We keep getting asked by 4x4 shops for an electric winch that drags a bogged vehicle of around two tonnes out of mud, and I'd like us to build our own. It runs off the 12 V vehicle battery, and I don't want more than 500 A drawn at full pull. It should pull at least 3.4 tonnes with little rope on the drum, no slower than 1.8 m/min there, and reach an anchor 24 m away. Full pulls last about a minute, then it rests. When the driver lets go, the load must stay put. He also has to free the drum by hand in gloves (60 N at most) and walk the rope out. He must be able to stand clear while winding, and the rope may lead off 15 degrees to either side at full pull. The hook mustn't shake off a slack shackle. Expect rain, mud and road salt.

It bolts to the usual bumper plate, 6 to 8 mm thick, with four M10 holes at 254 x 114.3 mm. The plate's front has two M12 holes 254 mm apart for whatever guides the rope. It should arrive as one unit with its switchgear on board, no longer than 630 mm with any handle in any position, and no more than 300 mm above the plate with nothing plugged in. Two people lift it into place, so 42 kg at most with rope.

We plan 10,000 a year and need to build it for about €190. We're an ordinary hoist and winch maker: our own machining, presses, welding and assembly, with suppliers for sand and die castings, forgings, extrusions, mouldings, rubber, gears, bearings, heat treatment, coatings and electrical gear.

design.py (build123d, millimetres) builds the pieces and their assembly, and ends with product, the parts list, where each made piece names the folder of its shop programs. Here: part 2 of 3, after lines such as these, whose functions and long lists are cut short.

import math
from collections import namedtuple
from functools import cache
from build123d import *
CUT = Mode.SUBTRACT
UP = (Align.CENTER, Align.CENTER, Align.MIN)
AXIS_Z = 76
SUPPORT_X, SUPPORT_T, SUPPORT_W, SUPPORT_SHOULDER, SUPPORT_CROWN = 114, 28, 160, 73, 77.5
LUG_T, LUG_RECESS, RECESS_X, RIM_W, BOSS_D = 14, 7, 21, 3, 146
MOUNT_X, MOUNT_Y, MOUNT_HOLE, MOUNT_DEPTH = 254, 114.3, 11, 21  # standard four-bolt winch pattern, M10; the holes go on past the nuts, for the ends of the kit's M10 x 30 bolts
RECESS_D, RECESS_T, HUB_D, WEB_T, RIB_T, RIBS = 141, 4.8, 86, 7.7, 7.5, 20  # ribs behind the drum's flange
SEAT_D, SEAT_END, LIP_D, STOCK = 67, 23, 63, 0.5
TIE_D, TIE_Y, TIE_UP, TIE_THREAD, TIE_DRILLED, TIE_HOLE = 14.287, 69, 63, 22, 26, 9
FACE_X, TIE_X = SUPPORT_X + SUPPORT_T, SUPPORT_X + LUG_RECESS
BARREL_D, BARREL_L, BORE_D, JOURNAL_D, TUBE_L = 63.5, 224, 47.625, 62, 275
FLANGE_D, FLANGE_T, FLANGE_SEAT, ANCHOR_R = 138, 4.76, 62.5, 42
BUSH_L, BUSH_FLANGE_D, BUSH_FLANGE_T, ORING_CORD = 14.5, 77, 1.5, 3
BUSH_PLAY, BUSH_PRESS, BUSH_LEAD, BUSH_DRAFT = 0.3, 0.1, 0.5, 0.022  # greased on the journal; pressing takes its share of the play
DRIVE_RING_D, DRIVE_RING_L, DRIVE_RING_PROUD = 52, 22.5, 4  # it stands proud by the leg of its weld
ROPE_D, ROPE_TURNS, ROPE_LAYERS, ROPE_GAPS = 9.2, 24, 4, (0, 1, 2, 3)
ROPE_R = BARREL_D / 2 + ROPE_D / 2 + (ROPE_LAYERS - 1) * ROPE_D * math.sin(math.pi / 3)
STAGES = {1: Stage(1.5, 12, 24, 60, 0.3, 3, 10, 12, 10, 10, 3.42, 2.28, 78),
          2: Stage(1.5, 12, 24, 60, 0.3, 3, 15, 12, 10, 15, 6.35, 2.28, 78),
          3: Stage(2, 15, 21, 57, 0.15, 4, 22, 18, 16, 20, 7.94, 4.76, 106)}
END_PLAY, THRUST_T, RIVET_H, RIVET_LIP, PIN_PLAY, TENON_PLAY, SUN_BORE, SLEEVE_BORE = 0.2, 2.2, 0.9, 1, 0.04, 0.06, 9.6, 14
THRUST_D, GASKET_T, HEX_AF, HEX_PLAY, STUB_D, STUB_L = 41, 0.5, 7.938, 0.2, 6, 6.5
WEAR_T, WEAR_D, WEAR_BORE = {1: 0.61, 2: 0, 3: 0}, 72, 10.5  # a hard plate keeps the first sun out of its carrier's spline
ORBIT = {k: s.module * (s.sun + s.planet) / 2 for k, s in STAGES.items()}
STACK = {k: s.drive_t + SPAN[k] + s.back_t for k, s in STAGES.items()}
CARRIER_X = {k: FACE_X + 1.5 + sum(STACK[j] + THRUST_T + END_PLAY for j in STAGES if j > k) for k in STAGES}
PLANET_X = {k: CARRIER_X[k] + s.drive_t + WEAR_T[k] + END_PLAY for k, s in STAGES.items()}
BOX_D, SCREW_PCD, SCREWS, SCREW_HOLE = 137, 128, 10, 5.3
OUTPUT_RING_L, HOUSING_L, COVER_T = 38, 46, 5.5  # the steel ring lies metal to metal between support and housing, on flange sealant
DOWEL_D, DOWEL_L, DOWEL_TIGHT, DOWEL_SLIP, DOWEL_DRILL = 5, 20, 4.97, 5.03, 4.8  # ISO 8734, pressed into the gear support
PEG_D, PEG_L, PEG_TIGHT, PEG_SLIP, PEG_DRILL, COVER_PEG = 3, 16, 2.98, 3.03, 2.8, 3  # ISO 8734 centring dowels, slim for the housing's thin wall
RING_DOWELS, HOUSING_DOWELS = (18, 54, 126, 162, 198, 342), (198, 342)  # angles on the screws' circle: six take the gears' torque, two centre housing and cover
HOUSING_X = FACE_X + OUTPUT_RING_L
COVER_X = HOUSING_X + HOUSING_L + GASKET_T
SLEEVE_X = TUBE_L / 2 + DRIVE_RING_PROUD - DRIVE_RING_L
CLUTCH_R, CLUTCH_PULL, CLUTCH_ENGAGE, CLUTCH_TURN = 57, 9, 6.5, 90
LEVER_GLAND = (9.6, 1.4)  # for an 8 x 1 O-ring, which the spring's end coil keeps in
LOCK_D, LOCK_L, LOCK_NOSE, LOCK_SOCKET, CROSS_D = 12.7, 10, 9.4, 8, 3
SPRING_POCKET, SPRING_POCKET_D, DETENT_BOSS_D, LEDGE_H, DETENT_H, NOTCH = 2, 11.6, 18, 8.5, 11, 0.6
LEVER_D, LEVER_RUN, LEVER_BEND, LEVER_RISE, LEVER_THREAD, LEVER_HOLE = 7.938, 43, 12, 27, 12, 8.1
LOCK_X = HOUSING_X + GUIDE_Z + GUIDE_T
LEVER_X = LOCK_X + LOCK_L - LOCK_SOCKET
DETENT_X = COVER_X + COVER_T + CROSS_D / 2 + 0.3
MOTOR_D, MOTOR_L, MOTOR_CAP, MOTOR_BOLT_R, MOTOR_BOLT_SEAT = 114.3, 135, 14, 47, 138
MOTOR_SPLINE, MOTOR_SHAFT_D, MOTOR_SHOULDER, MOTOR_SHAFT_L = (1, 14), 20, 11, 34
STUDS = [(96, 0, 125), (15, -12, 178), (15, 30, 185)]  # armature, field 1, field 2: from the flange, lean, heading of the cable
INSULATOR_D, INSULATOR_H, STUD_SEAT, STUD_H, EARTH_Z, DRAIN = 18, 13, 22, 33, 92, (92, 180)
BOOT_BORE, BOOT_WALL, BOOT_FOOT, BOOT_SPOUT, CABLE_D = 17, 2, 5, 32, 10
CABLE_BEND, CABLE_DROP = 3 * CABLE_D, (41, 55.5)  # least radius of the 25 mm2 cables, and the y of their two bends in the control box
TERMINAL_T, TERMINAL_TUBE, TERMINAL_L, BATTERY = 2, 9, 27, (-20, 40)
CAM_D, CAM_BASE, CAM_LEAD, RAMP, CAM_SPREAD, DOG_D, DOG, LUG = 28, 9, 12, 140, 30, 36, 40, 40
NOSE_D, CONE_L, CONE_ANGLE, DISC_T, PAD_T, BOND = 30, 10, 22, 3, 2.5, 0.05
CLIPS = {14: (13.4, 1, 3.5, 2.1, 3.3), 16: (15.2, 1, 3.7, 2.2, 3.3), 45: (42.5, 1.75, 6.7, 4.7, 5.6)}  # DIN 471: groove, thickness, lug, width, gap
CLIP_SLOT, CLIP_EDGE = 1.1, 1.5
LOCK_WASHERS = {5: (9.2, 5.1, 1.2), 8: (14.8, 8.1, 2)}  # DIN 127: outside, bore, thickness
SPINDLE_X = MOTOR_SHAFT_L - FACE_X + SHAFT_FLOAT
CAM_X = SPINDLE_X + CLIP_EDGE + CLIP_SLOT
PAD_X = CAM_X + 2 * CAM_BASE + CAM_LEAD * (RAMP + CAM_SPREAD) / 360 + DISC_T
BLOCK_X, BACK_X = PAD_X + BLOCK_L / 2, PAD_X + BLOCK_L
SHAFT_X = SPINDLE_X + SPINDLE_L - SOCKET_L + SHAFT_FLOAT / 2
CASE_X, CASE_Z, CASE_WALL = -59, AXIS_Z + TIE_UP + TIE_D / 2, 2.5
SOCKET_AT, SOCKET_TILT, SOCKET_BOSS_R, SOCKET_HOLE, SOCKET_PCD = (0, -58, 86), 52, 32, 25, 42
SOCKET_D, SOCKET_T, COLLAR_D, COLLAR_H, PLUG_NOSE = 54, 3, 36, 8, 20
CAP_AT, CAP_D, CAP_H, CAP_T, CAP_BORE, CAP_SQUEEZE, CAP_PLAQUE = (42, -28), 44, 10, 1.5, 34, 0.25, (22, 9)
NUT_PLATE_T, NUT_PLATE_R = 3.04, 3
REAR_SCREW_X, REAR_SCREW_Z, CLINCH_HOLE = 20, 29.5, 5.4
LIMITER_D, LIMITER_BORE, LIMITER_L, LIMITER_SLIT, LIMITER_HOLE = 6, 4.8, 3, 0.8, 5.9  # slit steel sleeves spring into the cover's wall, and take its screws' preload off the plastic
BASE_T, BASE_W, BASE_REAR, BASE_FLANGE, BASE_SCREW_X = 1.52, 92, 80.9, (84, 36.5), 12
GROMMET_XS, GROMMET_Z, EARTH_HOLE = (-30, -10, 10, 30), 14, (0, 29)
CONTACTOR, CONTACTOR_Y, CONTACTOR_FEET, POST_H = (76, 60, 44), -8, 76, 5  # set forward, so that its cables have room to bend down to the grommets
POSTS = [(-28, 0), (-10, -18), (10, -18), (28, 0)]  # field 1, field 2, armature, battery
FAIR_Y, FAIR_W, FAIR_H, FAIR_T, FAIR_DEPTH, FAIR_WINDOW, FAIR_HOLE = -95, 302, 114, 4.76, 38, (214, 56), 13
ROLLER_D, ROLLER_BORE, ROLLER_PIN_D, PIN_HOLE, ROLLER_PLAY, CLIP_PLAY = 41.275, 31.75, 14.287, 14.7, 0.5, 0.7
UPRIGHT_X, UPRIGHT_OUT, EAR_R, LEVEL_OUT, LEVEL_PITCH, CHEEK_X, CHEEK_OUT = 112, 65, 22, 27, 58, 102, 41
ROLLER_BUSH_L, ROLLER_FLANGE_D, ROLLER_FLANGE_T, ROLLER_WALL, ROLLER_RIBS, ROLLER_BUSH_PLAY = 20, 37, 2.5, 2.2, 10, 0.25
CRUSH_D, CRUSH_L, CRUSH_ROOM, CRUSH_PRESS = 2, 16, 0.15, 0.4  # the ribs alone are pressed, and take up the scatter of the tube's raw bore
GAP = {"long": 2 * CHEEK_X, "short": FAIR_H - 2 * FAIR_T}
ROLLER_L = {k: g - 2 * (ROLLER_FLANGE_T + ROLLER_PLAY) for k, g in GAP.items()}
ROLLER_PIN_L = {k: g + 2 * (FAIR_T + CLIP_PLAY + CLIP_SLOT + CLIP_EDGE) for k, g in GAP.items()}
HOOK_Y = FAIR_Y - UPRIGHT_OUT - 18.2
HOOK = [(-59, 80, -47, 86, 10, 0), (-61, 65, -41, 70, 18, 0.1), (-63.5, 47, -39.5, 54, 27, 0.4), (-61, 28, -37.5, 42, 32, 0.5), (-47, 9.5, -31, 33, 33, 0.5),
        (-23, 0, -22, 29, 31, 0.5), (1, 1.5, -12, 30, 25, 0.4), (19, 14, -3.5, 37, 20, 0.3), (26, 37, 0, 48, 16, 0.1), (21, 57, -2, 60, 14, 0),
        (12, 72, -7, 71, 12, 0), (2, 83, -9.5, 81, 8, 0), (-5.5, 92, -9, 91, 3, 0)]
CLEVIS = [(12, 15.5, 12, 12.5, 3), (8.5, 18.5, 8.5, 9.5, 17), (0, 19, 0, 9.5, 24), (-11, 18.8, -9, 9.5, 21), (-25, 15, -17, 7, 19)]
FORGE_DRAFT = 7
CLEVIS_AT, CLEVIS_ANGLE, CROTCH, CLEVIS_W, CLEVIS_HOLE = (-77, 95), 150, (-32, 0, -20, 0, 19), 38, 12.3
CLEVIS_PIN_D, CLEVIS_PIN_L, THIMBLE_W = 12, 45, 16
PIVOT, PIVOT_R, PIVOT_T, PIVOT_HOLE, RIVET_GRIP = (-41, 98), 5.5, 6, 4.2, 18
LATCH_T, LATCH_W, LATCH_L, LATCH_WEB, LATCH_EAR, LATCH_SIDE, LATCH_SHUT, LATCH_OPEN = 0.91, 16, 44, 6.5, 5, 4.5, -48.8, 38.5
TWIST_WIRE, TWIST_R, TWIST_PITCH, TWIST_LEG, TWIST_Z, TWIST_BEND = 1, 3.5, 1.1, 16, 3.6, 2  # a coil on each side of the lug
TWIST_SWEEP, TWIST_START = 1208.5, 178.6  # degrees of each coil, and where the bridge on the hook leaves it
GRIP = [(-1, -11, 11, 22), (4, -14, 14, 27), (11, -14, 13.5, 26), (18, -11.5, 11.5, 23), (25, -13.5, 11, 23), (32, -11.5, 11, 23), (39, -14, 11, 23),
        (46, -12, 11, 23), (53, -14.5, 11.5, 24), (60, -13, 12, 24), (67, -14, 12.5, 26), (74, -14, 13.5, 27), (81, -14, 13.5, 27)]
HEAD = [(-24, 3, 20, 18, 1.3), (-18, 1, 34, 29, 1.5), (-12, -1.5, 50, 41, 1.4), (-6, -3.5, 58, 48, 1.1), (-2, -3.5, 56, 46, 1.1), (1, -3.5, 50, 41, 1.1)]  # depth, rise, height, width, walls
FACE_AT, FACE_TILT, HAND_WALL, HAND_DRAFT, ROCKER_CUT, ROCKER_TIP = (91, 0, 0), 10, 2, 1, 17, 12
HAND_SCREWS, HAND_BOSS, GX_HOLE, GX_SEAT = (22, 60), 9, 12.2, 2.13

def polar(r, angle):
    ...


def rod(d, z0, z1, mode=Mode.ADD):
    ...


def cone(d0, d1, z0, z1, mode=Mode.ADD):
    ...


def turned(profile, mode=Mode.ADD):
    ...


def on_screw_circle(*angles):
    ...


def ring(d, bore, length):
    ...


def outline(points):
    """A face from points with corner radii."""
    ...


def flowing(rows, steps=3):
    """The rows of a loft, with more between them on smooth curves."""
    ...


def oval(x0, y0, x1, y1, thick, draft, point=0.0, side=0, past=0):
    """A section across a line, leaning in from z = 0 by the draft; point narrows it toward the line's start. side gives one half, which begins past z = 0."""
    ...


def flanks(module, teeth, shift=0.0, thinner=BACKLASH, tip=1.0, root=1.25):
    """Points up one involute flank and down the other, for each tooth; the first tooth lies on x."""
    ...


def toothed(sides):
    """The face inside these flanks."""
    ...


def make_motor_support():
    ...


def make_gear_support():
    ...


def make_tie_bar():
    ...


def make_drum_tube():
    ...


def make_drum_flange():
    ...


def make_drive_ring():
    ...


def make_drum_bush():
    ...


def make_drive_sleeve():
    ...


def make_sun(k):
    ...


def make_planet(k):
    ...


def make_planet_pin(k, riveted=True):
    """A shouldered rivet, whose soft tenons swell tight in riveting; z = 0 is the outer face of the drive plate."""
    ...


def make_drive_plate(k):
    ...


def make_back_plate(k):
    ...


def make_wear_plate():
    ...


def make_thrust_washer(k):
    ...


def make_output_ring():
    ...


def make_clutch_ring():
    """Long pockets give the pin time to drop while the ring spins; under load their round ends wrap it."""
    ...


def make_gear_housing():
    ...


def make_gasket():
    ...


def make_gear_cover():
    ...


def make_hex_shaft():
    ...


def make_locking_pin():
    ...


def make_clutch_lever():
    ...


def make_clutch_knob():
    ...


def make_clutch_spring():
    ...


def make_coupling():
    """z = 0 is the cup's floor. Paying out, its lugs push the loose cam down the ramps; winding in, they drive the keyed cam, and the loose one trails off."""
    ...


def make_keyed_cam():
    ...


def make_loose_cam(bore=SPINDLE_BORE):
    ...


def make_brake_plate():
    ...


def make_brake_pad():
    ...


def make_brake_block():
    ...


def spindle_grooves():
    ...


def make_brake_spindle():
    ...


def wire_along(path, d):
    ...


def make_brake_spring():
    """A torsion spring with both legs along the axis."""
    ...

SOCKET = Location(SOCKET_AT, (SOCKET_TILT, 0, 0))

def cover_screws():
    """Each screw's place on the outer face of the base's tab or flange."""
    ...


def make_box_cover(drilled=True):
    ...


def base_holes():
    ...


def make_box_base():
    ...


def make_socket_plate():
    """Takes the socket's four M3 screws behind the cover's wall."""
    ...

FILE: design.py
def make_socket_cap():
    """Gasket under the socket, tether and cap in one piece of rubber."""
    angle = math.degrees(math.atan2(CAP_AT[1], CAP_AT[0]))
    with BuildPart() as cap:
        with BuildSketch():
            Circle(SOCKET_D / 2)
            with Locations(Rot(Z=angle) * Pos(SOCKET_D / 2 + 2, -18)):  # the tether lies to one side, long enough to swing the cap onto the collar
                Rectangle(34, 4)
            with Locations(CAP_AT), Locations(polar(CAP_D / 2 + 1, -50)):
                Circle(8)
            Circle(SOCKET_HOLE / 2, mode=CUT)
            with PolarLocations(SOCKET_PCD / 2, 4, start_angle=45):
                Circle(1.7, mode=CUT)
        extrude(amount=CAP_T)
        with Locations(CAP_AT):
            cone(CAP_D, CAP_D - 2, 0, CAP_H)
            fillet(cap.faces().sort_by(Axis.Z)[-1].edges(), 3)
            rod(CAP_BORE, 0, COLLAR_H, CUT)
            rod(30, CAP_H - 0.8, CAP_H, CUT)
        with BuildSketch(Plane((*CAP_AT, CAP_H - 0.8))):
            RectangleRounded(*CAP_PLAQUE, 1, rotation=40)
        extrude(amount=0.8, taper=10)
    return cap.part


@cache
def boot_body(wall):
    """Outside (wall = BOOT_WALL) or inside (0) of a stud boot: its cup and its spout. z = 0 is the motor's case."""
    r, level = BOOT_BORE / 2 + wall, STUD_SEAT + TERMINAL_TUBE / 2
    with BuildPart() as cup:
        rod(2 * r, BOOT_FOOT - (0 if wall else 8), STUD_H + 4 + wall)
        fillet(cup.faces().sort_by(Axis.Z)[-1].edges(), 5 + wall)
    with BuildPart() as spout:
        end = BOOT_SPOUT + (0 if wall else 8)
        turned([(0, 0), (r - 0.3, 0), (r - 0.5, 10), (CABLE_D / 2 + wall, BOOT_SPOUT - 3), (CABLE_D / 2 + wall, end), (0, end)])
    return cup.part, Location((0, 0, level), (0, 90, 0)) * spout.part


def make_boot():
    with BuildPart() as boot:
        add(boot_body(BOOT_WALL))
        add(boot_body(0), mode=CUT)
    return boot.part


# ---------------------------------------------------------------- fairlead: z is up, the back lies on y = 0
def fairlead_flange():
    """Outline of the top and bottom flange from where the bend ends, as points with corner radii."""
    start, out = 2 * FAIR_T + 3, UPRIGHT_OUT + EAR_R
    half = [(FAIR_W / 2, start, 5), (UPRIGHT_X + EAR_R - 4, out, EAR_R), (UPRIGHT_X - EAR_R, out, EAR_R - 0.5), (UPRIGHT_X - EAR_R, FAIR_DEPTH, 8)]
    return half + [(-x, y, r) for x, y, r in half[::-1]]


def make_fairlead_frame():
    with BuildPart() as frame:
        with BuildSketch(Plane.YZ) as channel:
            RectangleRounded(4 * UPRIGHT_OUT, FAIR_H, 2 * FAIR_T, align=(Align.MAX, Align.CENTER))
            offset(amount=-FAIR_T, mode=CUT)
        extrude(amount=FAIR_W / 2, both=True)
        with BuildSketch():
            add(outline([(-FAIR_W / 2, 0, 0), *[(x, -y, r) for x, y, r in fairlead_flange()[::-1]], (FAIR_W / 2, 0, 0)]))
            with Locations((-UPRIGHT_X, -UPRIGHT_OUT), (UPRIGHT_X, -UPRIGHT_OUT)):
                Circle(PIN_HOLE / 2, mode=CUT)
        extrude(amount=FAIR_H, both=True, mode=Mode.INTERSECT)
        with BuildSketch(Plane.XZ):
            RectangleRounded(*FAIR_WINDOW, 8)
            with GridLocations(MOUNT_X, 0, 2, 1):
                Circle(FAIR_HOLE / 2)
        extrude(amount=FAIR_T, mode=CUT)
    return frame.part


def cheek_outline():
    half, ease = GAP["short"] / 2, FAIR_T
    side = [(FAIR_T, half - ease), (FAIR_T + ease, half), (FAIR_DEPTH, half), (CHEEK_OUT, half - CHEEK_OUT + FAIR_DEPTH)]
    return [(x, -y) for x, y in side] + side[::-1]


def make_fairlead_cheek():
    with BuildPart() as cheek:
        with BuildSketch():
            Polygon(*cheek_outline(), align=None)
            with Locations((LEVEL_OUT, 0)), GridLocations(0, LEVEL_PITCH, 1, 2):
                Circle(PIN_HOLE / 2, mode=CUT)
        extrude(amount=FAIR_T)
    return cheek.part


def make_roller(size):
    with BuildPart() as roller:
        Cylinder(ROLLER_D / 2, ROLLER_L[size])
        Cylinder(ROLLER_BORE / 2, ROLLER_L[size], mode=CUT)
    return roller.part


def roller_bush_pockets():
    with BuildPart() as pockets:
        with BuildSketch(Plane.XY.offset(ROLLER_BUSH_L)) as cells:
            Circle(ROLLER_BORE / 2 - ROLLER_WALL)
            Circle(PIN_HOLE / 2 + ROLLER_WALL, mode=CUT)
            with PolarLocations(ROLLER_BORE / 4, ROLLER_RIBS):
                Rectangle(ROLLER_BORE / 2, ROLLER_WALL, mode=CUT)
            fillet(cells.vertices(), 1)
        extrude(amount=-ROLLER_BUSH_L, taper=0.7)
    return pockets.part


def make_roller_bush():
    with BuildPart() as bush:
        rod(ROLLER_FLANGE_D, -ROLLER_FLANGE_T, 0)
        cone(ROLLER_BORE - CRUSH_ROOM, ROLLER_BORE - CRUSH_ROOM - BUSH_DRAFT * ROLLER_BUSH_L, 0, ROLLER_BUSH_L)
        chamfer(bush.faces().sort_by(Axis.Z)[-1].edges(), 0.6)
        with PolarLocations((ROLLER_BORE + CRUSH_PRESS - CRUSH_D) / 2, ROLLER_RIBS):
            cone(CRUSH_D, CRUSH_D - BUSH_DRAFT * CRUSH_L, 0, CRUSH_L)
        cone(ROLLER_PIN_D + ROLLER_BUSH_PLAY + BUSH_DRAFT * (ROLLER_BUSH_L + ROLLER_FLANGE_T), ROLLER_PIN_D + ROLLER_BUSH_PLAY, -ROLLER_FLANGE_T, ROLLER_BUSH_L, CUT)
        add(roller_bush_pockets(), mode=CUT)
    return bush.part


def make_roller_pin(size):
    half = ROLLER_PIN_L[size] / 2
    with BuildPart() as pin:
        rod(ROLLER_PIN_D, -half, half)
        chamfer(pin.edges().filter_by(GeomType.CIRCLE), 0.4)
        with Locations((0, 0, CLIP_EDGE - half), (0, 0, half - CLIP_EDGE - CLIP_SLOT)):
            add(ring(2 * ROLLER_PIN_D, CLIPS[14][0], CLIP_SLOT), mode=CUT)
    return pin.part


# ---------------------------------------------------------------- hook
FORK = Location((*CLEVIS_AT, 0), (0, 0, CLEVIS_ANGLE))


@cache
def hook_forging():
    other = [(x0, -y0, x1, -y1, t) for x0, y0, x1, y1, t in CLEVIS[::-1]]
    with BuildPart() as hook:
        add(Solid.make_loft([oval(*row, FORGE_DRAFT, point) for *row, point in flowing(HOOK)]))
        add(FORK * Solid.make_loft([oval(*row, FORGE_DRAFT) for row in flowing([*CLEVIS, CROTCH, *other])]))
        with BuildSketch():  # lug for the latch
            SlotCenterPoint((PIVOT[0] - 5, PIVOT[1] - 3), PIVOT, 2 * PIVOT_R)
        extrude(amount=PIVOT_T / 2, both=True, taper=FORGE_DRAFT)
    return hook.part


def make_hook():
    with BuildPart() as hook:
        add(hook_forging())
        with Locations(FORK * Rot(X=90)):
            Cylinder(CLEVIS_HOLE / 2, CLEVIS_W + 4, mode=CUT)
        with Locations(PIVOT):
            Cylinder(PIVOT_HOLE / 2, 2 * PIVOT_T, mode=CUT)
    return hook.part


def latch_side():
    """One side of the latch about its pivot, as points with corner radii; the web lies at +y."""
    top, ear = LATCH_WEB + LATCH_T, LATCH_EAR
    return [(0, top, 0), (0, ear, 0), (-ear, ear, ear - 0.5), (-ear, -ear, ear - 0.5), (ear - 2, -ear, 4), (2 * ear, top - LATCH_SIDE - 1, 4),
            (LATCH_L - 3, top - LATCH_SIDE, 1), (LATCH_L, top - 2.5 * LATCH_T, 0), (LATCH_L, top, 0)]

def make_latch():
    with BuildPart() as latch:
        with BuildSketch(Plane.YZ.offset(-LATCH_EAR)):
            with Locations((LATCH_WEB + LATCH_T, 0)):
                RectangleRounded(6 * LATCH_WEB, LATCH_W + 2 * LATCH_T, 2 * LATCH_T, align=(Align.MAX, Align.CENTER))
            offset(amount=-LATCH_T, mode=CUT)
        extrude(amount=LATCH_EAR + LATCH_L)
        with BuildSketch():
            add(outline(latch_side()))
            Circle(PIVOT_HOLE / 2, mode=CUT)
        extrude(amount=LATCH_W, both=True, mode=Mode.INTERSECT)
    return latch.part


def twist_path():
    """From the middle of the bridge, which bears on the hook, through one coil to its tip under the latch."""
    coil = Helix(TWIST_PITCH, TWIST_PITCH * TWIST_SWEEP / 360, TWIST_R, center=(0, 0, TWIST_Z), lefthand=True)
    bridge = FilletPolyline((TWIST_R, TWIST_LEG, 0), (TWIST_R, TWIST_LEG, TWIST_Z), coil @ 0, radius=TWIST_BEND)
    return [*bridge.edges(), *[coil.edge().trim(k / 4, (k + 1) / 4) for k in range(4)], Line(coil @ 1, coil @ 1 + Vector(polar(TWIST_LEG, -TWIST_SWEEP - 90))).edge()]

def make_latch_spring():
    half = wire_along(twist_path(), TWIST_WIRE)
    with BuildPart() as spring:
        add([half, half.mirror(Plane.XY)])
    return spring.part


# ---------------------------------------------------------------- handset
FACE = Location(FACE_AT, (0, 0, FACE_TILT))


@cache
def handset_body(wall, side):
    """Outside (wall 0) or inside of one half; face and butt slope for draft."""
    slope, past = side * math.tan(math.radians(HAND_DRAFT)), 1 if wall else 0
    with BuildPart() as grip:
        add(Solid.make_loft([oval(x, y0 + wall, x, y1 - wall, t - 2 * wall, 2 * HAND_DRAFT, 0, side, past) for x, y0, y1, t in flowing(GRIP)]))
        split(bisect_by=Plane((wall, 0, 0), z_dir=(1, 0, -slope)))
    with BuildPart() as head:
        add(Solid.make_loft([oval(x, y - h / 2 + k * wall, x, y + h / 2 - k * wall, w - 2 * k * wall, 4 * HAND_DRAFT, 0.55, side, past) for x, y, h, w, k in flowing(HEAD)]))
        split(bisect_by=Plane((-wall, 0, 0), z_dir=(-1, 0, -slope)))
    return grip.part + FACE * head.part


def handset_openings():
    with BuildPart() as openings:
        with BuildSketch(Plane(FACE)):
            Rectangle(4 * HAND_WALL, ROCKER_CUT + 0.3)
        extrude(amount=ROCKER_CUT / 2, both=True, taper=HAND_DRAFT)
        with Locations(Rot(Y=90)):
            Cylinder(GX_HOLE / 2, 4 * HAND_WALL)
    return openings.part


@cache
def handset_room(side):
    """The room in one shell, less its screw bosses: side 1 takes the threads, side -1 the heads."""
    with BuildPart() as room:
        add(handset_body(HAND_WALL, side))
        with Locations(*[Location((x, 0, 0), (90 - 90 * side, 0, 0)) for x in HAND_SCREWS]):
            d = HAND_BOSS if side < 0 else HAND_BOSS - 3
            cone(d, d + 0.6, 0, 16, CUT)
    return room.part


def handset_holes(side):
    with BuildPart() as holes:
        with Locations(*[(x, 0, 0) for x in HAND_SCREWS]):
            if side > 0:
                cone(2.4, 2.2, 0, 10)
            else:
                rod(3.2, -3.5, 0)
                cone(6.5, 6, -18, -3.5)
    return holes.part


def handset_shell(side):
    with BuildPart() as shell:
        add(handset_body(0, side))
        add([handset_room(side), handset_openings(), handset_holes(side)], mode=CUT)
    return shell.part


def make_handset_right():
    return handset_shell(1)


def make_handset_left():
    return handset_shell(-1)


# ---------------------------------------------------------------- bought parts
def screw(d, length, head, high, kind="cap", key=0):
    with BuildPart() as part:
        if kind == "hex":
            with BuildSketch():
                RegularPolygon(head / 2, 6, major_radius=False)
            extrude(amount=high)
        else:
            rod(head, 0, high)
            fillet(part.faces().sort_by(Axis.Z)[-1].edges(), high * (0.1 if kind == "cap" else 0.7))
        rod(d, -length + (0.8 * d if kind == "tapping" else 0), 0)
        if kind == "tapping":
            cone(0.2 * d, d, -length, 0.8 * d - length)
        with BuildSketch(Plane.XY.offset(high)):
            if key:
                RegularPolygon(key / 2, 6, major_radius=False)
            else:
                Rectangle(head / 2, d / 5)
                Rectangle(d / 5, head / 2)
        extrude(amount=-high / 2, mode=Mode.PRIVATE if kind == "hex" else CUT)
    return part.part


def nut(d, flats, high):
    with BuildPart() as part:
        with BuildSketch():
            RegularPolygon(flats / 2, 6, major_radius=False)
            Circle(d / 2, mode=CUT)
        extrude(amount=high)
    return part.part


def make_lock_nut():
    with BuildPart() as part:
        add(nut(5, 8, 4.7))
        cone(7.5, 6.4, 4.7, 6.2)
        rod(5, 0, 6.2, CUT)
    return part.part


def make_clinch_nut():
    with BuildPart() as part:
        rod(7.9, 0, 2)
        rod(CLINCH_HOLE, -0.9, 0)
        rod(4, -0.9, 2, CUT)
    return part.part


def make_cover_sleeve():
    with BuildPart() as sleeve:
        add(ring(LIMITER_D, LIMITER_BORE, LIMITER_L))
        with Locations((0, LIMITER_D / 2)):
            Box(LIMITER_SLIT, LIMITER_D, LIMITER_L, align=UP, mode=CUT)
    return sleeve.part


FUSE_HOLDERS = {"main": (44, 110, 32), "control": (12, 30, 14)}


def make_fuse_holder(size):
    with BuildPart() as holder:
        Box(*FUSE_HOLDERS[size], align=UP)
        fillet(holder.edges().filter_by(Axis.Z), 3)
    return holder.part


def make_circlip(size):
    groove, thick, lug, width, gap = CLIPS[size]
    r, across = groove / 2, gap
    with BuildPart() as clip:
        with BuildSketch():
            with Locations((0, 0.2 * width)):
                Circle(r + 0.8 * width)
            with Locations((-across, -0.6 * r), (across, -0.6 * r)):
                Rectangle(gap, r + lug, align=(Align.CENTER, Align.MAX))
            Circle(r + lug, mode=Mode.INTERSECT)
            Circle(r, mode=CUT)
            Rectangle(gap, r + 2 * lug, align=(Align.CENTER, Align.MAX), mode=CUT)
            with Locations(*[(s * across, -math.sqrt((r + lug / 2) ** 2 - across**2)) for s in (-1, 1)]):
                Circle(lug / 4.5, mode=CUT)
        extrude(amount=thick)
    return clip.part


def make_spring_pin(length):
    with BuildPart() as pin:
        rod(CROSS_D, -length / 2, length / 2)
        Cylinder(CROSS_D / 2 - 0.6, length, mode=CUT)
        with Locations((0, -CROSS_D / 2)):
            Box(0.36, CROSS_D, length, mode=CUT)
    return pin.part


def make_dowel(d, length):
    with BuildPart() as pin:
        rod(d, 0, length)
        chamfer(pin.edges().filter_by(GeomType.CIRCLE), 0.4)
    return pin.part


def make_shaft_bush():
    with BuildPart() as bush:
        rod(12, -1, 0)
        rod(STUB_D + 2, 0, 5)
        rod(STUB_D, -1, 5, CUT)
    return bush.part


def make_grommet(hole, bore):
    with BuildPart() as grommet:
        rod(hole + 4, -2, BASE_T + 2)
        fillet(grommet.edges().filter_by(GeomType.CIRCLE), 0.8)
        add(ring(2 * hole, hole, BASE_T), mode=CUT)
        rod(bore, -2, BASE_T + 2, CUT)
    return grommet.part


def make_terminal(hole=8.4, tube=TERMINAL_TUBE, bore=7):
    palm, flat, barrel = 14, 8, TERMINAL_L - 13
    with BuildPart() as lug:
        with BuildSketch():
            Circle(palm / 2)
            Rectangle(flat + 0.1, palm, align=(Align.MIN, Align.CENTER))
            Circle(hole / 2, mode=CUT)
        extrude(amount=TERMINAL_T)
        for x, w, h, r in ((flat, palm, TERMINAL_T, 0.4), (barrel, tube, tube, tube / 2 - 0.02)):
            with BuildSketch(Plane.YZ.offset(x)):
                RectangleRounded(w, h, r, align=(Align.CENTER, Align.MIN))
        loft()
        with Locations(Location((0, 0, tube / 2), (0, 90, 0))):
            rod(tube, barrel, TERMINAL_L)
            rod(bore, barrel, TERMINAL_L, CUT)
    return lug.part


ANCHOR = Location((ANCHOR_R, 0, -BARREL_L / 2), (0, 0, -100))  # it leads the rope down behind the drum, to leave forward from underneath


def make_rope():
    """27.5 m in four layers, with its inner end in the lug."""
    half = ROPE_TURNS * ROPE_D / 2
    with BuildPart() as rope:
        with BuildSketch(Plane.XZ):
            Polygon((BARREL_D / 2, 4 - half), (BARREL_D / 2 + 4, -half), (ROPE_R - 3, -half), (ROPE_R - 3, half), (BARREL_D / 2 + 4, half), (BARREL_D / 2, half - 4), align=None)
            with Locations(*[(ROPE_R, ROPE_D * (k + 0.5) - half) for k in range(ROPE_TURNS) if k not in ROPE_GAPS]):
                Circle(ROPE_D / 2 - 0.05)
        revolve(axis=Axis.Z)
        with Locations(ANCHOR):
            with Locations((10, 0)):
                Box(36, 16, 12.5, align=UP, mode=CUT)
            with Locations(Location((0, 0, 6), (0, 90, 0))):
                rod(ROPE_D, 16, 30)
    return rope.part


def make_rope_eye():
    # joins the rope to the clevis pin
    with BuildPart() as eye:  # the swaged eye on its solid thimble, drawn round
        Torus(CLEVIS_HOLE / 2 + 1 + ROPE_D / 2, ROPE_D / 2)
        Cylinder(CLEVIS_HOLE / 2 + 2, THIMBLE_W)
        Cylinder(CLEVIS_HOLE / 2, THIMBLE_W, mode=CUT)
    return eye.part


def stud_place(back, lean, heading=180):
    """On the motor's case: z along the stud, x along its cable."""
    return Rot(Z=-lean) * Location(Plane((0, MOTOR_D / 2, -back), (0, 0, 1), (0, 1, 0))) * Rot(Z=heading)


EARTH = stud_place(EARTH_Z, 90, 90) * Pos(Z=2)


def make_motor_case():
    r = MOTOR_D / 2
    with BuildPart() as case:
        turned([(0, 2.5), (LIP_D / 2 - 0.05, 2.5), (LIP_D / 2 - 0.05, 0), (r, 0), (r, 3.6 - MOTOR_L), (r - 0.6, 3.3 - MOTOR_L), (r, 3 - MOTOR_L), (r, -MOTOR_L),
                (r - 2, -MOTOR_L - 2), (26, 2 - MOTOR_L - MOTOR_CAP), (24, -MOTOR_L - MOTOR_CAP), (0, -MOTOR_L - MOTOR_CAP)])
        rod(MOTOR_SHAFT_D + 0.1, -20, 3, CUT)
        with PolarLocations(MOTOR_BOLT_R, 2):
            rod(6.6, -MOTOR_BOLT_SEAT, 0, CUT)
            rod(17, -2 * MOTOR_L, -MOTOR_BOLT_SEAT, CUT)
        with Locations(*[stud_place(56, lean) for lean in (55, 235)]):  # pole screws
            rod(15, -1.5, 1, CUT)
            rod(13, -1.5, -0.3)
            Box(8, 1.5, 2.4, mode=CUT)
            Box(1.5, 8, 2.4, mode=CUT)
        with Locations(*[stud_place(*s) for s in STUDS]):
            rod(INSULATOR_D, -2, INSULATOR_H)
            with Locations((0, 0, INSULATOR_H)):
                add(nut(7, 13, STUD_SEAT - INSULATOR_H))
            rod(8, 0, STUD_H)
        with Locations(stud_place(*DRAIN)):
            rod(14, -2, 7)
            rod(3, 0, 7, CUT)
        with Locations(EARTH):
            rod(14, -6, 0)
            rod(8, 0, STUD_H - STUD_SEAT)
    return case.part


def make_motor_shaft():
    with BuildPart() as shaft:
        rod(MOTOR_SHAFT_D, -19.8, MOTOR_SHOULDER)
        extrude(toothed(flanks(*MOTOR_SPLINE)), MOTOR_SHAFT_L)
    return shaft.part


SPADES = [(x, -CONTACTOR[1] / 2 - 6, 30) for x in (-24, 14, 24)]  # coil in, earth, coil out


def make_contactor():
    with BuildPart() as unit:
        Box(*CONTACTOR, align=UP)
        fillet(unit.edges().filter_by(Axis.Z), 6)
        Box(30, CONTACTOR_FEET + 14, 2, align=UP)
        with GridLocations(0, CONTACTOR_FEET, 1, 2):
            rod(5.5, 0, 2, CUT)
        with Locations(*[(x, y, CONTACTOR[2]) for x, y in POSTS]):
            rod(14, 0, POST_H)
            rod(8, 0, POST_H + 11)
        with Locations(*SPADES):
            Box(6.3, 8, 0.8, align=(Align.CENTER, Align.MIN, Align.CENTER))
    return unit.part


SOCKET_PINS = [(x, 0, -20) for x in (-7, 0, 7)]  # in, plus, out


def make_socket():
    with BuildPart() as socket:
        rod(SOCKET_D, 0, SOCKET_T)
        rod(COLLAR_D, 0, SOCKET_T + COLLAR_H)
        rod(SOCKET_HOLE - 0.6, -14, 0)
        rod(PLUG_NOSE, -8, SOCKET_T + COLLAR_H, CUT)
        with PolarLocations(SOCKET_PCD / 2, 4, start_angle=45):
            rod(3.4, 0, SOCKET_T, CUT)
        with Locations(*SOCKET_PINS):
            Box(0.8, 4.8, 7, align=UP)
    return socket.part


PLUGS = {"large": (19, 21.5, 32, 50, 88), "slim": (11.5, 11.7, 27, 44, 61)}  # radius of body and locking ring, where the ring starts and ends, length


def make_plug(size):
    r, _, a, b, length = PLUGS[size]
    with BuildPart() as plug:
        turned([(0, -16), (PLUG_NOSE / 2, -16), (PLUG_NOSE / 2, 0), (r - 1, 0), (r, 2), (r, a), (0.75 * r, a), (0.75 * r, b), (0.85 * r, b), (0.62 * r, length - 7), (0.5 * r, length - 5), (5, length - 5), (4, length), (0, length)])
        rod(PLUG_NOSE - 4, -16, -10, CUT)
        with BuildSketch(Plane.YZ.offset(r - 2)):  # thumb latch
            with Locations((0, 0.6 * a)):
                RectangleRounded(8, 0.6 * a, 2)
        extrude(amount=4, taper=10)
    return plug.part


def make_plug_ring(size):
    r, outer, a, b, _ = PLUGS[size]
    with BuildPart() as collar:
        turned([(0.75 * r, a), (r, a), (outer, a + 3), (outer, b - 3), (r - 1, b), (0.75 * r, b)])
    return collar.part


GX_L, GX_BARREL = 34, 18


def make_gx_plug():
    with BuildPart() as plug:
        turned([(3.9, 0), (4.65, 0), (4.65, 3.5), (7.5, 3.5), (7.5, 12), (6.5, 12), (6.5, 23), (4.5, 26), (4.5, GX_L), (0, GX_L), (0, 2), (3.9, 2)])
        with Locations((0, 0, 3.5)), PolarLocations(7.5, 24):
            Box(0.7, 0.8, 8.5, align=UP, mode=CUT)
        with Locations((0, 0, GX_L - 3.5)):
            Box(13, 5, 5)
    return plug.part


def make_gx_line_socket():
    with BuildPart() as socket:
        turned([(4.8, 0), (6, 0), (6, 6), (7.5, 6), (7.5, 12), (6.5, 12), (6.5, 23), (4.5, 26), (4.5, GX_L), (0, GX_L), (0, 8.5), (4.8, 8.5)])
        with PolarLocations(2.7, 4):
            rod(1, 2, 9)
        with Locations((0, 0, GX_L - 3.5)):
            Box(13, 5, 5)
    return socket.part


GX_PINS = [(*polar(2.7, 90 * k + 45), -10) for k in range(4)]


def make_gx_socket():
    with BuildPart() as socket:
        rod(12, -6.5, GX_BARREL)
        rod(15, -2, 0)
        rod(9.6, GX_BARREL - 8.5, GX_BARREL, CUT)
        with Locations(*GX_PINS):
            rod(1, 0, GX_BARREL + 8)
    return socket.part


ROCKER_TABS = [(0, y, -19) for y in (-5.5, 0, 5.5)]


def make_switch_housing():
    with BuildPart() as housing:
        Box(ROCKER_CUT + 2.5, ROCKER_CUT + 2.5, 1.5, align=UP)
        with Locations((0, 0, -12)):
            Box(ROCKER_CUT - 0.2, ROCKER_CUT - 0.2, 12, align=UP)
        with Locations((0, 0, -HAND_WALL - 1.8)):  # catches behind the wall
            Box(7, ROCKER_CUT + 1.2, 1.5, align=UP)
        with Locations((0, 0, -5)):
            Box(15, 15.4, 7, align=UP, mode=CUT)
        with Locations(Rot(Y=90)):
            Cylinder(0.85, 16, mode=CUT)
        with Locations(*ROCKER_TABS):
            Box(4.8, 0.8, 7, align=UP)
    return housing.part


def make_switch_rocker():
    with BuildPart() as rocker:
        with BuildSketch(Plane.YZ):
            Circle(7.5)
            Polygon((0, 3), (-8, 4.4), (-8, -2), (8, -2), (8, 4.4), align=None, mode=Mode.INTERSECT)
        extrude(amount=7.3, both=True)
        with Locations(Rot(Y=90)):
            Cylinder(0.8, 15.8)
    return rocker.part


def make_clevis_pin():
    with BuildPart() as pin:
        r = CLEVIS_PIN_D / 2
        turned([(0, 4), (r + 2, 4), (r + 3, 3), (r + 3, 0), (r, 0), (r, 2 - CLEVIS_PIN_L), (r - 0.8, -CLEVIS_PIN_L), (0, -CLEVIS_PIN_L)])
        with Locations(Location((0, 0, 4.5 - CLEVIS_PIN_L), (90, 0, 0))):
            Cylinder(1.6, 20, mode=CUT)
    return pin.part


def make_split_pin():
    """Its eye stands on z = 0; the legs are opened behind the clevis pin."""
    with BuildPart() as pin:
        rod(2.8, -CLEVIS_PIN_D - 1.5, 1)
        with Locations(Location((0, 0, 2.5), (90, 0, 0))):
            Torus(2.1, 0.75)
        with Locations(*[Location((0, 0, -CLEVIS_PIN_D - 0.6), (0, s * 115, 0)) for s in (-1, 1)]):
            rod(1.6, 0, 7)
    return pin.part


def make_latch_rivet():
    with BuildPart() as rivet:
        with BuildSketch(Plane.XZ):
            with BuildLine():
                RadiusArc((0, 2.4), (3.5, 0), 3.8)
                Polyline((3.5, 0), (2, 0), (2, -RIVET_GRIP), (3.5, -RIVET_GRIP))
                RadiusArc((3.5, -RIVET_GRIP), (0, -RIVET_GRIP - 2.4), 3.8)
                Line((0, -RIVET_GRIP - 2.4), (0, 2.4))
            make_face()
        revolve(axis=Axis.Z)
    return rivet.part


# ---------------------------------------------------------------- places
def axial(x, turn=0, flip=False):
    """On the drum's axis, z toward the gearbox (or, flipped, toward the motor), y up."""
    return Pos(x, 0, AXIS_Z) * Location(Plane.YZ) * Rot(Z=turn) * Rot(Y=180 * flip)


def aimed(at, way, roll=0):
    return Location(Plane(at, z_dir=way)) * Rot(Z=roll)


def spot(place, point=(0, 0, 0)):
    return tuple((place * Pos(*point)).position)


def way(place, direction=(0, 0, 1)):
    return tuple(Vector(spot(place, direction)) - Vector(spot(place)))


def orbit(k, x):
    return [axial(x, 360 * i / STAGES[k].count) * Pos(ORBIT[k], 0) for i in range(STAGES[k].count)]


def planets(k):
    s = STAGES[k]
    return [p * Rot(Z=360 * i / s.count * s.sun / s.planet + 180 - 180 / s.planet) for i, p in enumerate(orbit(k, PLANET_X[k]))]


def clutch(x):
    return axial(x) * Pos(0, CLUTCH_R)


def copies(name, count, first=1):
    return [f"{name}-{i}" for i in range(first, first + count)]


if __name__ == "__main__":
    motor, case = axial(-FACE_X), Pos(CASE_X, 0, CASE_Z)
    contactor, socket = case * Pos(0, CONTACTOR_Y, BASE_T), case * SOCKET * Pos(Z=CAP_T - CAP_SQUEEZE)
    plugged, spare = socket * Location((0, 0, SOCKET_T + COLLAR_H), (0, 0, 125)), aimed((-216, -372, PLUGS["slim"][1]), (0.6, 0.8, 0), -50)
    studs = [motor * stud_place(*s) for s in STUDS]
    posts = [contactor * Location((x, y, CONTACTOR[2] + POST_H), (0, 0, 90)) for x, y in POSTS]
    battery = [Location((x, 330, 0), (0, 0, -90)) for x in BATTERY]  # lugs of the battery leads
    terminals = [s * Pos(Z=STUD_SEAT) for s in studs] + posts + [motor * EARTH] + battery
    grommets = [case * Location((x, BASE_REAR, z), (90, 0, 0)) for x, z in [(x, GROMMET_Z) for x in GROMMET_XS] + [EARTH_HOLE]]
    fairlead = Pos(0, FAIR_Y, ROLLER_PIN_L["short"] / 2)
    rollers = [("long", fairlead * Location((0, -LEVEL_OUT, s * LEVEL_PITCH / 2), (0, 90, 0))) for s in (1, -1)]
    rollers += [("short", fairlead * Pos(s * UPRIGHT_X, -UPRIGHT_OUT)) for s in (-1, 1)]
    hook = Pos(0, HOOK_Y, -hook_forging().bounding_box().min.Y) * Rot(X=90)
    latch, pin = hook * Location((*PIVOT, 0), (0, 0, LATCH_SHUT)), hook * FORK * Rot(X=90)
    twist = hook * Location((*PIVOT, 0), (0, 0, TWIST_START))
    handset = Pos(-72, -232) * Rot(Z=-66.5) * Rot(Y=-7.5) * Rot(X=25)
    handset = Pos(Z=-(handset * (handset_body(0, 1) + handset_body(0, -1))).bounding_box().min.Z) * handset
    switch, gx = handset * FACE * Rot(Y=90), handset * Location((GX_SEAT, 0, 0), (0, -90, 0))
    gx_plugs = [aimed((-37, -184, 263), (-0.2, 0.72, 0.66)), aimed((-165, -281, 7.5), (-0.3, -0.95, 0)), aimed((20, -372, 7.5), (1, 0.2, 0)), aimed((225, -380, 7.5), (-0.9, 0.3, 0))]
    bundle = aimed((-210, 87, 187), (0.8, 0.5, 0.3))

    tie_bar, flange, bush, dowel, pad, boot = make_tie_bar(), make_drum_flange(), make_drum_bush(), make_dowel(DOWEL_D, DOWEL_L), make_brake_pad(), make_boot()
    planet, planet_pin = {k: make_planet(k) for k in STAGES}, {k: make_planet_pin(k) for k in STAGES}
    liner = {k: ring(s.pin + 2, s.pin, s.bush) for k, s in STAGES.items()}
    roller, roller_pin = {k: make_roller(k) for k in GAP}, {k: make_roller_pin(k) for k in GAP}
    back_plate, washer, cheek, roller_bush = make_back_plate(1), make_thrust_washer(1), make_fairlead_cheek(), make_roller_bush()

    clip, o_ring, terminal, grommet, gx_plug = {k: make_circlip(k) for k in CLIPS}, Torus(JOURNAL_D / 2 + ORING_CORD / 2 - 0.25, ORING_CORD / 2), make_terminal(), make_grommet(14, 10), make_gx_plug()
    tie_screw, gear_screw, motor_bolt = screw(8, 25, 13, 8, key=6), screw(5, 100, 8.5, 5, key=4), screw(6, 150, 10, 4, "hex")
    base_screw, cover_screw, socket_screw, hand_screw = screw(5, 12, 9.5, 2.75, "pan", 3), screw(4, 8, 8, 3.1, "pan"), screw(3, 10, 5.6, 2.4, "pan"), screw(2.9, 13, 5.5, 2.4, "tapping")
    stud_nut, stud_washer, lock_nut, clinch_nut = nut(8, 13, 6.8), ring(*LOCK_WASHERS[8]), make_lock_nut(), make_clinch_nut()
    feet = [contactor * Pos(0, s * CONTACTOR_FEET / 2) for s in (-1, 1)]
    main_fuse, control_fuse = Pos(BATTERY[1], 210), case * Pos(22, -5, 69)
    socket_holes = [Pos(*polar(SOCKET_PCD / 2, 45 + 90 * k)) for k in range(4)]
    ends = (Location(), Rot(X=180))
    peg, base_washer, limiter = make_dowel(PEG_D, PEG_L), ring(*LOCK_WASHERS[5]), make_cover_sleeve()

    assembly = Compound(children=[
        axial(SUPPORT_X) * make_gear_support(),  # Gear support-1
        axial(-SUPPORT_X, flip=True) * make_motor_support(),  # Motor support-1
        *[axial(0) * Pos(s * TIE_Y, TIE_UP) * tie_bar for s in (-1, 1)],  # Tie bar
        *[axial(t * (SUPPORT_X + LUG_T), flip=t < 0) * Pos(s * TIE_Y, TIE_UP) * tie_screw for t in (1, -1) for s in (-1, 1)],  # Tie screw
        *[axial(t * (SUPPORT_X + RECESS_T), flip=t < 0) * bush for t in (1, -1)],  # Drum bush
        *[axial(t * (SUPPORT_X + SEAT_END - 2)) * o_ring for t in (1, -1)],  # Drum seal
        axial(0) * make_drum_tube(),  # Drum tube-1
        *[axial(x) * flange for x in (BARREL_L / 2, -BARREL_L / 2 - FLANGE_T)],  # Drum flange
        axial(SLEEVE_X) * make_drive_ring(),  # Drive ring-1
        axial(0) * make_rope(),  # Wire rope-1
        axial(0) * ANCHOR * make_terminal(5.3, 12, ROPE_D),  # Rope lug-1
        axial(0) * ANCHOR * Pos(Z=TERMINAL_T) * ring(*LOCK_WASHERS[5]),  # Anchor washer-1
        axial(0) * ANCHOR * Pos(Z=TERMINAL_T + LOCK_WASHERS[5][2]) * screw(5, 8, 9.5, 2.75, "pan", 3),  # Anchor screw-1
        axial(SLEEVE_X) * make_drive_sleeve(),  # Drive sleeve-1
        axial(SLEEVE_X + DRIVE_RING_L + 0.15, 45) * clip[45],  # Sleeve circlip-1
        axial(FACE_X) * make_output_ring(),  # Output ring gear-1
        axial(HOUSING_X + END_PLAY) * make_clutch_ring(),  # Clutch ring gear-1
        axial(PLANET_X[1]) * make_sun(1),  # First sun-1
        axial(PLANET_X[2]) * make_sun(2),  # Second sun-1
        axial(PLANET_X[3]) * make_sun(3),  # Third sun-1
        *[p * planet[1] for p in planets(1)],  # First planet
        *[p * planet[2] for p in planets(2)],  # Second planet
        *[p * planet[3] for p in planets(3)],  # Third planet
        *[p * liner[1] for p in planets(1)],  # First bush
        *[p * liner[2] for p in planets(2)],  # Second bush
        *[p * Pos(Z=1) * liner[3] for p in planets(3)],  # Third bush
        *[p * planet_pin[1] for p in orbit(1, CARRIER_X[1])],  # First pin
        *[p * planet_pin[2] for p in orbit(2, CARRIER_X[2])],  # Second pin
        *[p * planet_pin[3] for p in orbit(3, CARRIER_X[3])],  # Third pin
        axial(CARRIER_X[1]) * make_drive_plate(1),  # First drive plate-1
        axial(CARRIER_X[2]) * make_drive_plate(2),  # Second drive plate-1
        axial(CARRIER_X[3]) * make_drive_plate(3),  # Third drive plate-1
        *[axial(CARRIER_X[k] + STACK[k] - STAGES[k].back_t) * back_plate for k in (1, 2)],  # Small back plate
        axial(CARRIER_X[3] + STACK[3] - STAGES[3].back_t) * make_back_plate(3),  # Large back plate-1
        *[axial(CARRIER_X[k] + STACK[k] + END_PLAY / 2) * washer for k in (1, 2)],  # Small thrust washer
        axial(CARRIER_X[3] + STACK[3] + END_PLAY / 2) * make_thrust_washer(3),  # Large thrust washer-1
        axial(CARRIER_X[1] + STAGES[1].drive_t) * make_wear_plate(),  # Wear plate-1
        *[axial(FACE_X - DOWEL_L / 2) * Pos(*p) * dowel for p in on_screw_circle(*RING_DOWELS)],  # Dowel
        *[axial(x) * Pos(*p) * peg for x in (HOUSING_X - PEG_L / 2, COVER_X + COVER_PEG - PEG_L) for p in on_screw_circle(*HOUSING_DOWELS)],  # Centring dowel
        axial(COVER_X - GASKET_T) * make_gasket(),  # Gasket-1
        axial(HOUSING_X) * make_gear_housing(),  # Gear housing-1
        axial(COVER_X) * make_gear_cover(),  # Gear cover-1
        axial(COVER_X) * make_shaft_bush(),  # Shaft bush-1
        *[axial(COVER_X + COVER_T, 360 * k / SCREWS) * Pos(SCREW_PCD / 2, 0) * gear_screw for k in range(SCREWS)],  # Gearbox screw
        axial(SHAFT_X) * make_hex_shaft(),  # Hexagon shaft-1
        clutch(LOCK_X) * make_locking_pin(),  # Locking pin-1
        clutch(LEVER_X) * make_clutch_lever(),  # Clutch lever-1
        clutch(LEVER_X + LEVER_RUN + LEVER_BEND) * Location((0, LEVER_BEND + LEVER_RISE - LEVER_THREAD, 0), (-90, 0, 0)) * make_clutch_knob(),  # Clutch knob-1
        clutch(LOCK_X + LOCK_L) * make_clutch_spring(),  # Clutch spring-1
        clutch(COVER_X + SPRING_POCKET + LEVER_GLAND[1] / 2) * Torus((LEVER_D + LEVER_GLAND[0]) / 4, 0.5),  # Lever seal-1
        clutch(LEVER_X + LOCK_SOCKET / 2) * Rot(Y=90) * make_spring_pin(12),  # Lever pin-1
        clutch(DETENT_X) * Rot(Y=90) * make_spring_pin(16),  # Detent pin-1
        motor * make_motor_case(),  # Motor-1
        motor * make_motor_shaft(),  # Motor shaft-1
        *[motor * Location((s * MOTOR_BOLT_R, 0, -MOTOR_BOLT_SEAT), (180, 0, 0)) * motor_bolt for s in (-1, 1)],  # Motor bolt
        axial(MOTOR_SHAFT_L - FACE_X) * make_coupling(),  # Coupling-1
        axial(SPINDLE_X) * make_brake_spindle(),  # Brake spindle-1
        axial(CAM_X) * make_keyed_cam(),  # Keyed cam-1
        axial(PAD_X - DISC_T, RAMP + CAM_SPREAD) * Rot(X=180) * make_loose_cam(),  # Loose cam-1
        *[p * pad for p in (axial(PAD_X), axial(BACK_X, flip=True))],  # Brake pad
        axial(PAD_X) * make_brake_block(),  # Brake block-1
        axial(BACK_X - CONE_L) * make_brake_plate(),  # Brake plate-1
        axial(BLOCK_X) * make_brake_spring(),  # Brake spring-1
        *[axial(SPINDLE_X + z + 0.05, 180) * clip[16] for z in spindle_grooves()],  # Brake circlip
        case * make_box_base(),  # Box base-1
        *[case * Pos(x, y, BASE_T) * base_washer for x, y, _ in base_holes()[:4]],  # Base washer
        *[case * Pos(x, y, BASE_T + LOCK_WASHERS[5][2]) * base_screw for x, y, _ in base_holes()[:4]],  # Base screw
        contactor * make_contactor(),  # Contactor-1
        *[f * Location((0, 0, -BASE_T), (180, 0, 0)) * base_screw for f in feet],  # Contactor screw
        *[f * Pos(Z=2) * lock_nut for f in feet],  # Contactor nut
        main_fuse * make_fuse_holder("main"),  # Main fuse-1
        control_fuse * make_fuse_holder("control"),  # Control fuse-1
        *[g * grommet for g in grommets[:4]],  # Grommet
        grommets[4] * make_grommet(6, 4),  # Small grommet-1
        case * make_box_cover(),  # Box cover-1
        *[case * p * limiter for p in cover_screws()],  # Cover sleeve
        *[case * p * Pos(Z=LIMITER_L) * cover_screw for p in cover_screws()],  # Cover screw
        *[case * p * Location((0, 0, -BASE_T), (180, 0, 0)) * clinch_nut for p in cover_screws()],  # Clinch nut
        case * SOCKET * make_socket_cap(),  # Socket cap-1
        socket * make_socket(),  # Remote socket-1
        *[socket * h * Pos(Z=SOCKET_T) * socket_screw for h in socket_holes],  # Socket screw
        case * SOCKET * Pos(Z=-CASE_WALL - NUT_PLATE_T) * make_socket_plate(),  # Socket plate-1
        plugged * make_plug("large"),  # Plug adapter-1
        plugged * make_plug_ring("large"),  # Adapter ring-1
        spare * make_plug("slim"),  # Spare adapter-1
        spare * make_plug_ring("slim"),  # Spare adapter ring-1
        *[p * gx_plug for p in gx_plugs[:3]],  # Lead plug
        gx_plugs[3] * make_gx_line_socket(),  # Lead socket-1
        *[t * terminal for t in terminals],  # Cable lug
        *[t * Pos(Z=TERMINAL_T) * stud_washer for t in terminals[:8]],  # Terminal washer
        *[t * Pos(Z=TERMINAL_T + LOCK_WASHERS[8][2]) * Rot(Z=30) * stud_nut for t in terminals[:8]],  # Terminal nut
        studs[0] * boot,  # Red boot-1
        studs[1] * boot,  # Black boot-1
        studs[2] * boot,  # Yellow boot-1
        fairlead * make_fairlead_frame(),  # Fairlead frame-1
        *[fairlead * Location(Plane((x, 0, 0), (0, -1, 0), (1, 0, 0))) * cheek for x in (-CHEEK_X - FAIR_T, CHEEK_X)],  # Fairlead cheek
        *[p * roller[k] for k, p in rollers[:2]],  # Long roller
        *[p * roller[k] for k, p in rollers[2:]],  # Short roller
        *[p * roller_pin[k] for k, p in rollers[:2]],  # Long roller pin
        *[p * roller_pin[k] for k, p in rollers[2:]],  # Short roller pin
        *[p * e * Pos(Z=-ROLLER_L[k] / 2) * roller_bush for k, p in rollers for e in ends],  # Roller bush
        *[p * e * Pos(Z=GAP[k] / 2 + FAIR_T + CLIP_PLAY + 0.05) * clip[14] for k, p in rollers for e in ends],  # Roller circlip
        hook * make_hook(),  # Hook-1
        latch * make_latch(),  # Latch-1
        latch * Pos(Z=RIVET_GRIP / 2) * make_latch_rivet(),  # Latch rivet-1
        twist * make_latch_spring(),  # Latch spring-1
        pin * Pos(Z=CLEVIS_W / 2 + 0.3) * make_clevis_pin(),  # Clevis pin-1
        pin * Location((0, CLEVIS_PIN_D / 2, CLEVIS_W / 2 + 4.8 - CLEVIS_PIN_L), (-90, 0, 0)) * make_split_pin(),  # Split pin-1
        pin * make_rope_eye(),  # Rope eye-1
        handset * make_handset_right(),  # Handset right-1
        handset * make_handset_left(),  # Handset left-1
        *[handset * Location((x, 0, -3.5), (180, 0, 0)) * hand_screw for x in HAND_SCREWS],  # Handset screw
        switch * make_switch_housing(),  # Switch-1
        switch * make_switch_rocker(),  # Rocker-1
        gx * make_gx_socket(),  # Handset socket-1
        gx * Pos(Z=GX_SEAT) * nut(12, 14, 2),  # Handset nut-1
    ])

    GREY, BLACK, RED, YELLOW_ZINC = "#7d7a76 paint", "black plastic", "#d22b28 plastic", "#c9a545 zinc steel"
    GEAR_STEEL, ALLOY, MILD, CAST, SINTERED = "case-hardening steel 16MnCr5", "alloy steel 42CrMo4", "mild steel S235", "aluminium A380", "sintered steel"
    STAINLESS = ("stainless steel 316", "stainless")
    NAMES = {1: "First", 2: "Second", 3: "Third"}
    X, PAY_OUT, ON_AXIS = [1, 0, 0], [-1, 0, 0], [0, 0, AXIS_Z]

    def made(name, material, finish="steel", folder=None, **more):
        return {name: {"folder": folder or name.lower().replace(" ", "_"), "material": material, "finish": finish, **more}}

    def bought(name, what, material=None, finish=None, grams=None, **more):
        return {name: {"bought": what, **{k: v for k, v in (("material", material), ("finish", finish), ("grams", grams)) if v}, **more}}

    def thread(d, pitch, place, z0, z1, male=False):
        return {"male": male, "d": d, "pitch": pitch, "from": spot(place, (0, 0, z0)), "to": spot(place, (0, 0, z1))}

    def put(what, direction=None, travel=None, **more):
        return {"put": [what] if isinstance(what, str) else what, **({"from": list(direction), "travel": travel} if direction else {}), **more}

    def group(name, *steps):
        return {"group": name, "steps": list(steps)}

    def back(direction):
        return [-v for v in direction]

    def run(d, finish, *points, ends=("frame", "frame")):
        """A cable through these points."""
        ways = [(Vector(points[min(i + 1, len(points) - 1)]) - Vector(points[max(i - 1, 0)])).normalized() for i in range(len(points))]
        on = [ends[0], *["frame"] * (len(points) - 2), ends[1]]
        return {"d": d, "finish": finish, "through": [[b, list(p), list(w)] for b, p, w in zip(on, points, ways)]}

    def heavy(finish, *corners):
        """A 25 mm2 cable: straight runs toward these corners, joined by bends that it can bear."""
        path = Wire(FilletPolyline(*corners, radius=CABLE_BEND).edges())
        steps = math.ceil(2 * path.length / CABLE_BEND)
        return {"d": CABLE_D, "finish": finish, "through": [["frame", list(path @ (k / steps)), list(path % (k / steps))] for k in range(steps + 1)]}

    def leaving(lug, *reaches):
        return [spot(lug, (x, 0, TERMINAL_TUBE / 2)) for x in (TERMINAL_L - 8, *reaches)]

    def through(k):
        return [spot(grommets[k], (0, 0, z)) for z in (8, -8)]

    def from_post(i, k, reach):
        """From a post of the contactor, down and out through a grommet."""
        x, y, z = leaving(posts[i])[0]
        return [(x, y, z), (x, CABLE_DROP[0], z), *[spot(grommets[k], (0, 0, depth)) for depth in (BASE_REAR - CABLE_DROP[1], -reach)]]

    def carrier_steps(k):
        n, count = NAMES[k], STAGES[k].count
        steps = [group(f"{n} planet {i}", put(f"{n} planet-{i}"), put(f"{n} bush-{i}", X, 30)) for i in range(1, count + 1)]
        return [*steps, group(f"{n} carrier", put(f"{n} drive plate-1"), put(copies(f"{n} pin", count), X, 40), *([put("Wear plate-1", X, 20)] if WEAR_T[k] else []),
                              *[put(f"@{n} planet {i}", X, 40) for i in range(1, count + 1)], put(back_plates[k], X, 15))]

    def roller_steps(i):
        return [put(f"@roller {i + 1}", (0, -1, 0), 90), put(roller_pins[i], way(rollers[i][1], (0, 0, 1)), 260),
                *[put(f"Roller circlip-{2 * i + j + 1}", way(rollers[i][1] * ends[j]), 8) for j in (0, 1)]]

    back_plates = {1: "Small back plate-1", 2: "Small back plate-2", 3: "Large back plate-1"}
    roller_names, roller_pins = copies("Long roller", 2) + copies("Short roller", 2), copies("Long roller pin", 2) + copies("Short roller pin", 2)
    carriers = {1: "first carrier", 2: "second carrier", 3: "drum"}
    suns = {1: "motor", 2: carriers[1], 3: carriers[2]}
    rings = {1: "Clutch ring gear-1", 2: "Clutch ring gear-1", 3: "Output ring gear-1"}
    wheels = [(k, i, f"{NAMES[k].lower()} planet {i}") for k in STAGES for i in range(1, STAGES[k].count + 1)]
    pull = (0, -0.8, 0.6)
    coil = [tuple(Vector(140, -290, 3.5 + 2.7 * lap) + Vector(95 * math.cos(t), 60 * math.sin(t)) * (1.12 - 0.07 * lap))
            for i in range(9, 130) for lap in [i / 12] for t in [2 * math.pi * lap]]  # the handset's lead, 3.7 m with its ends
    MOTOR = "series-wound winch motor 12 V 4100 W, 114 mm case, three M8 studs and an earth stud, splined shaft"
    ROPE = "galvanised wire rope 9.2 mm 7x19, grade 1770, 27.5 m, with swaged eye on a solid thimble"

    SWITCH = "momentary rocker switch (on)-off-(on) 12 V 10 A, cut-out 17 x 17"
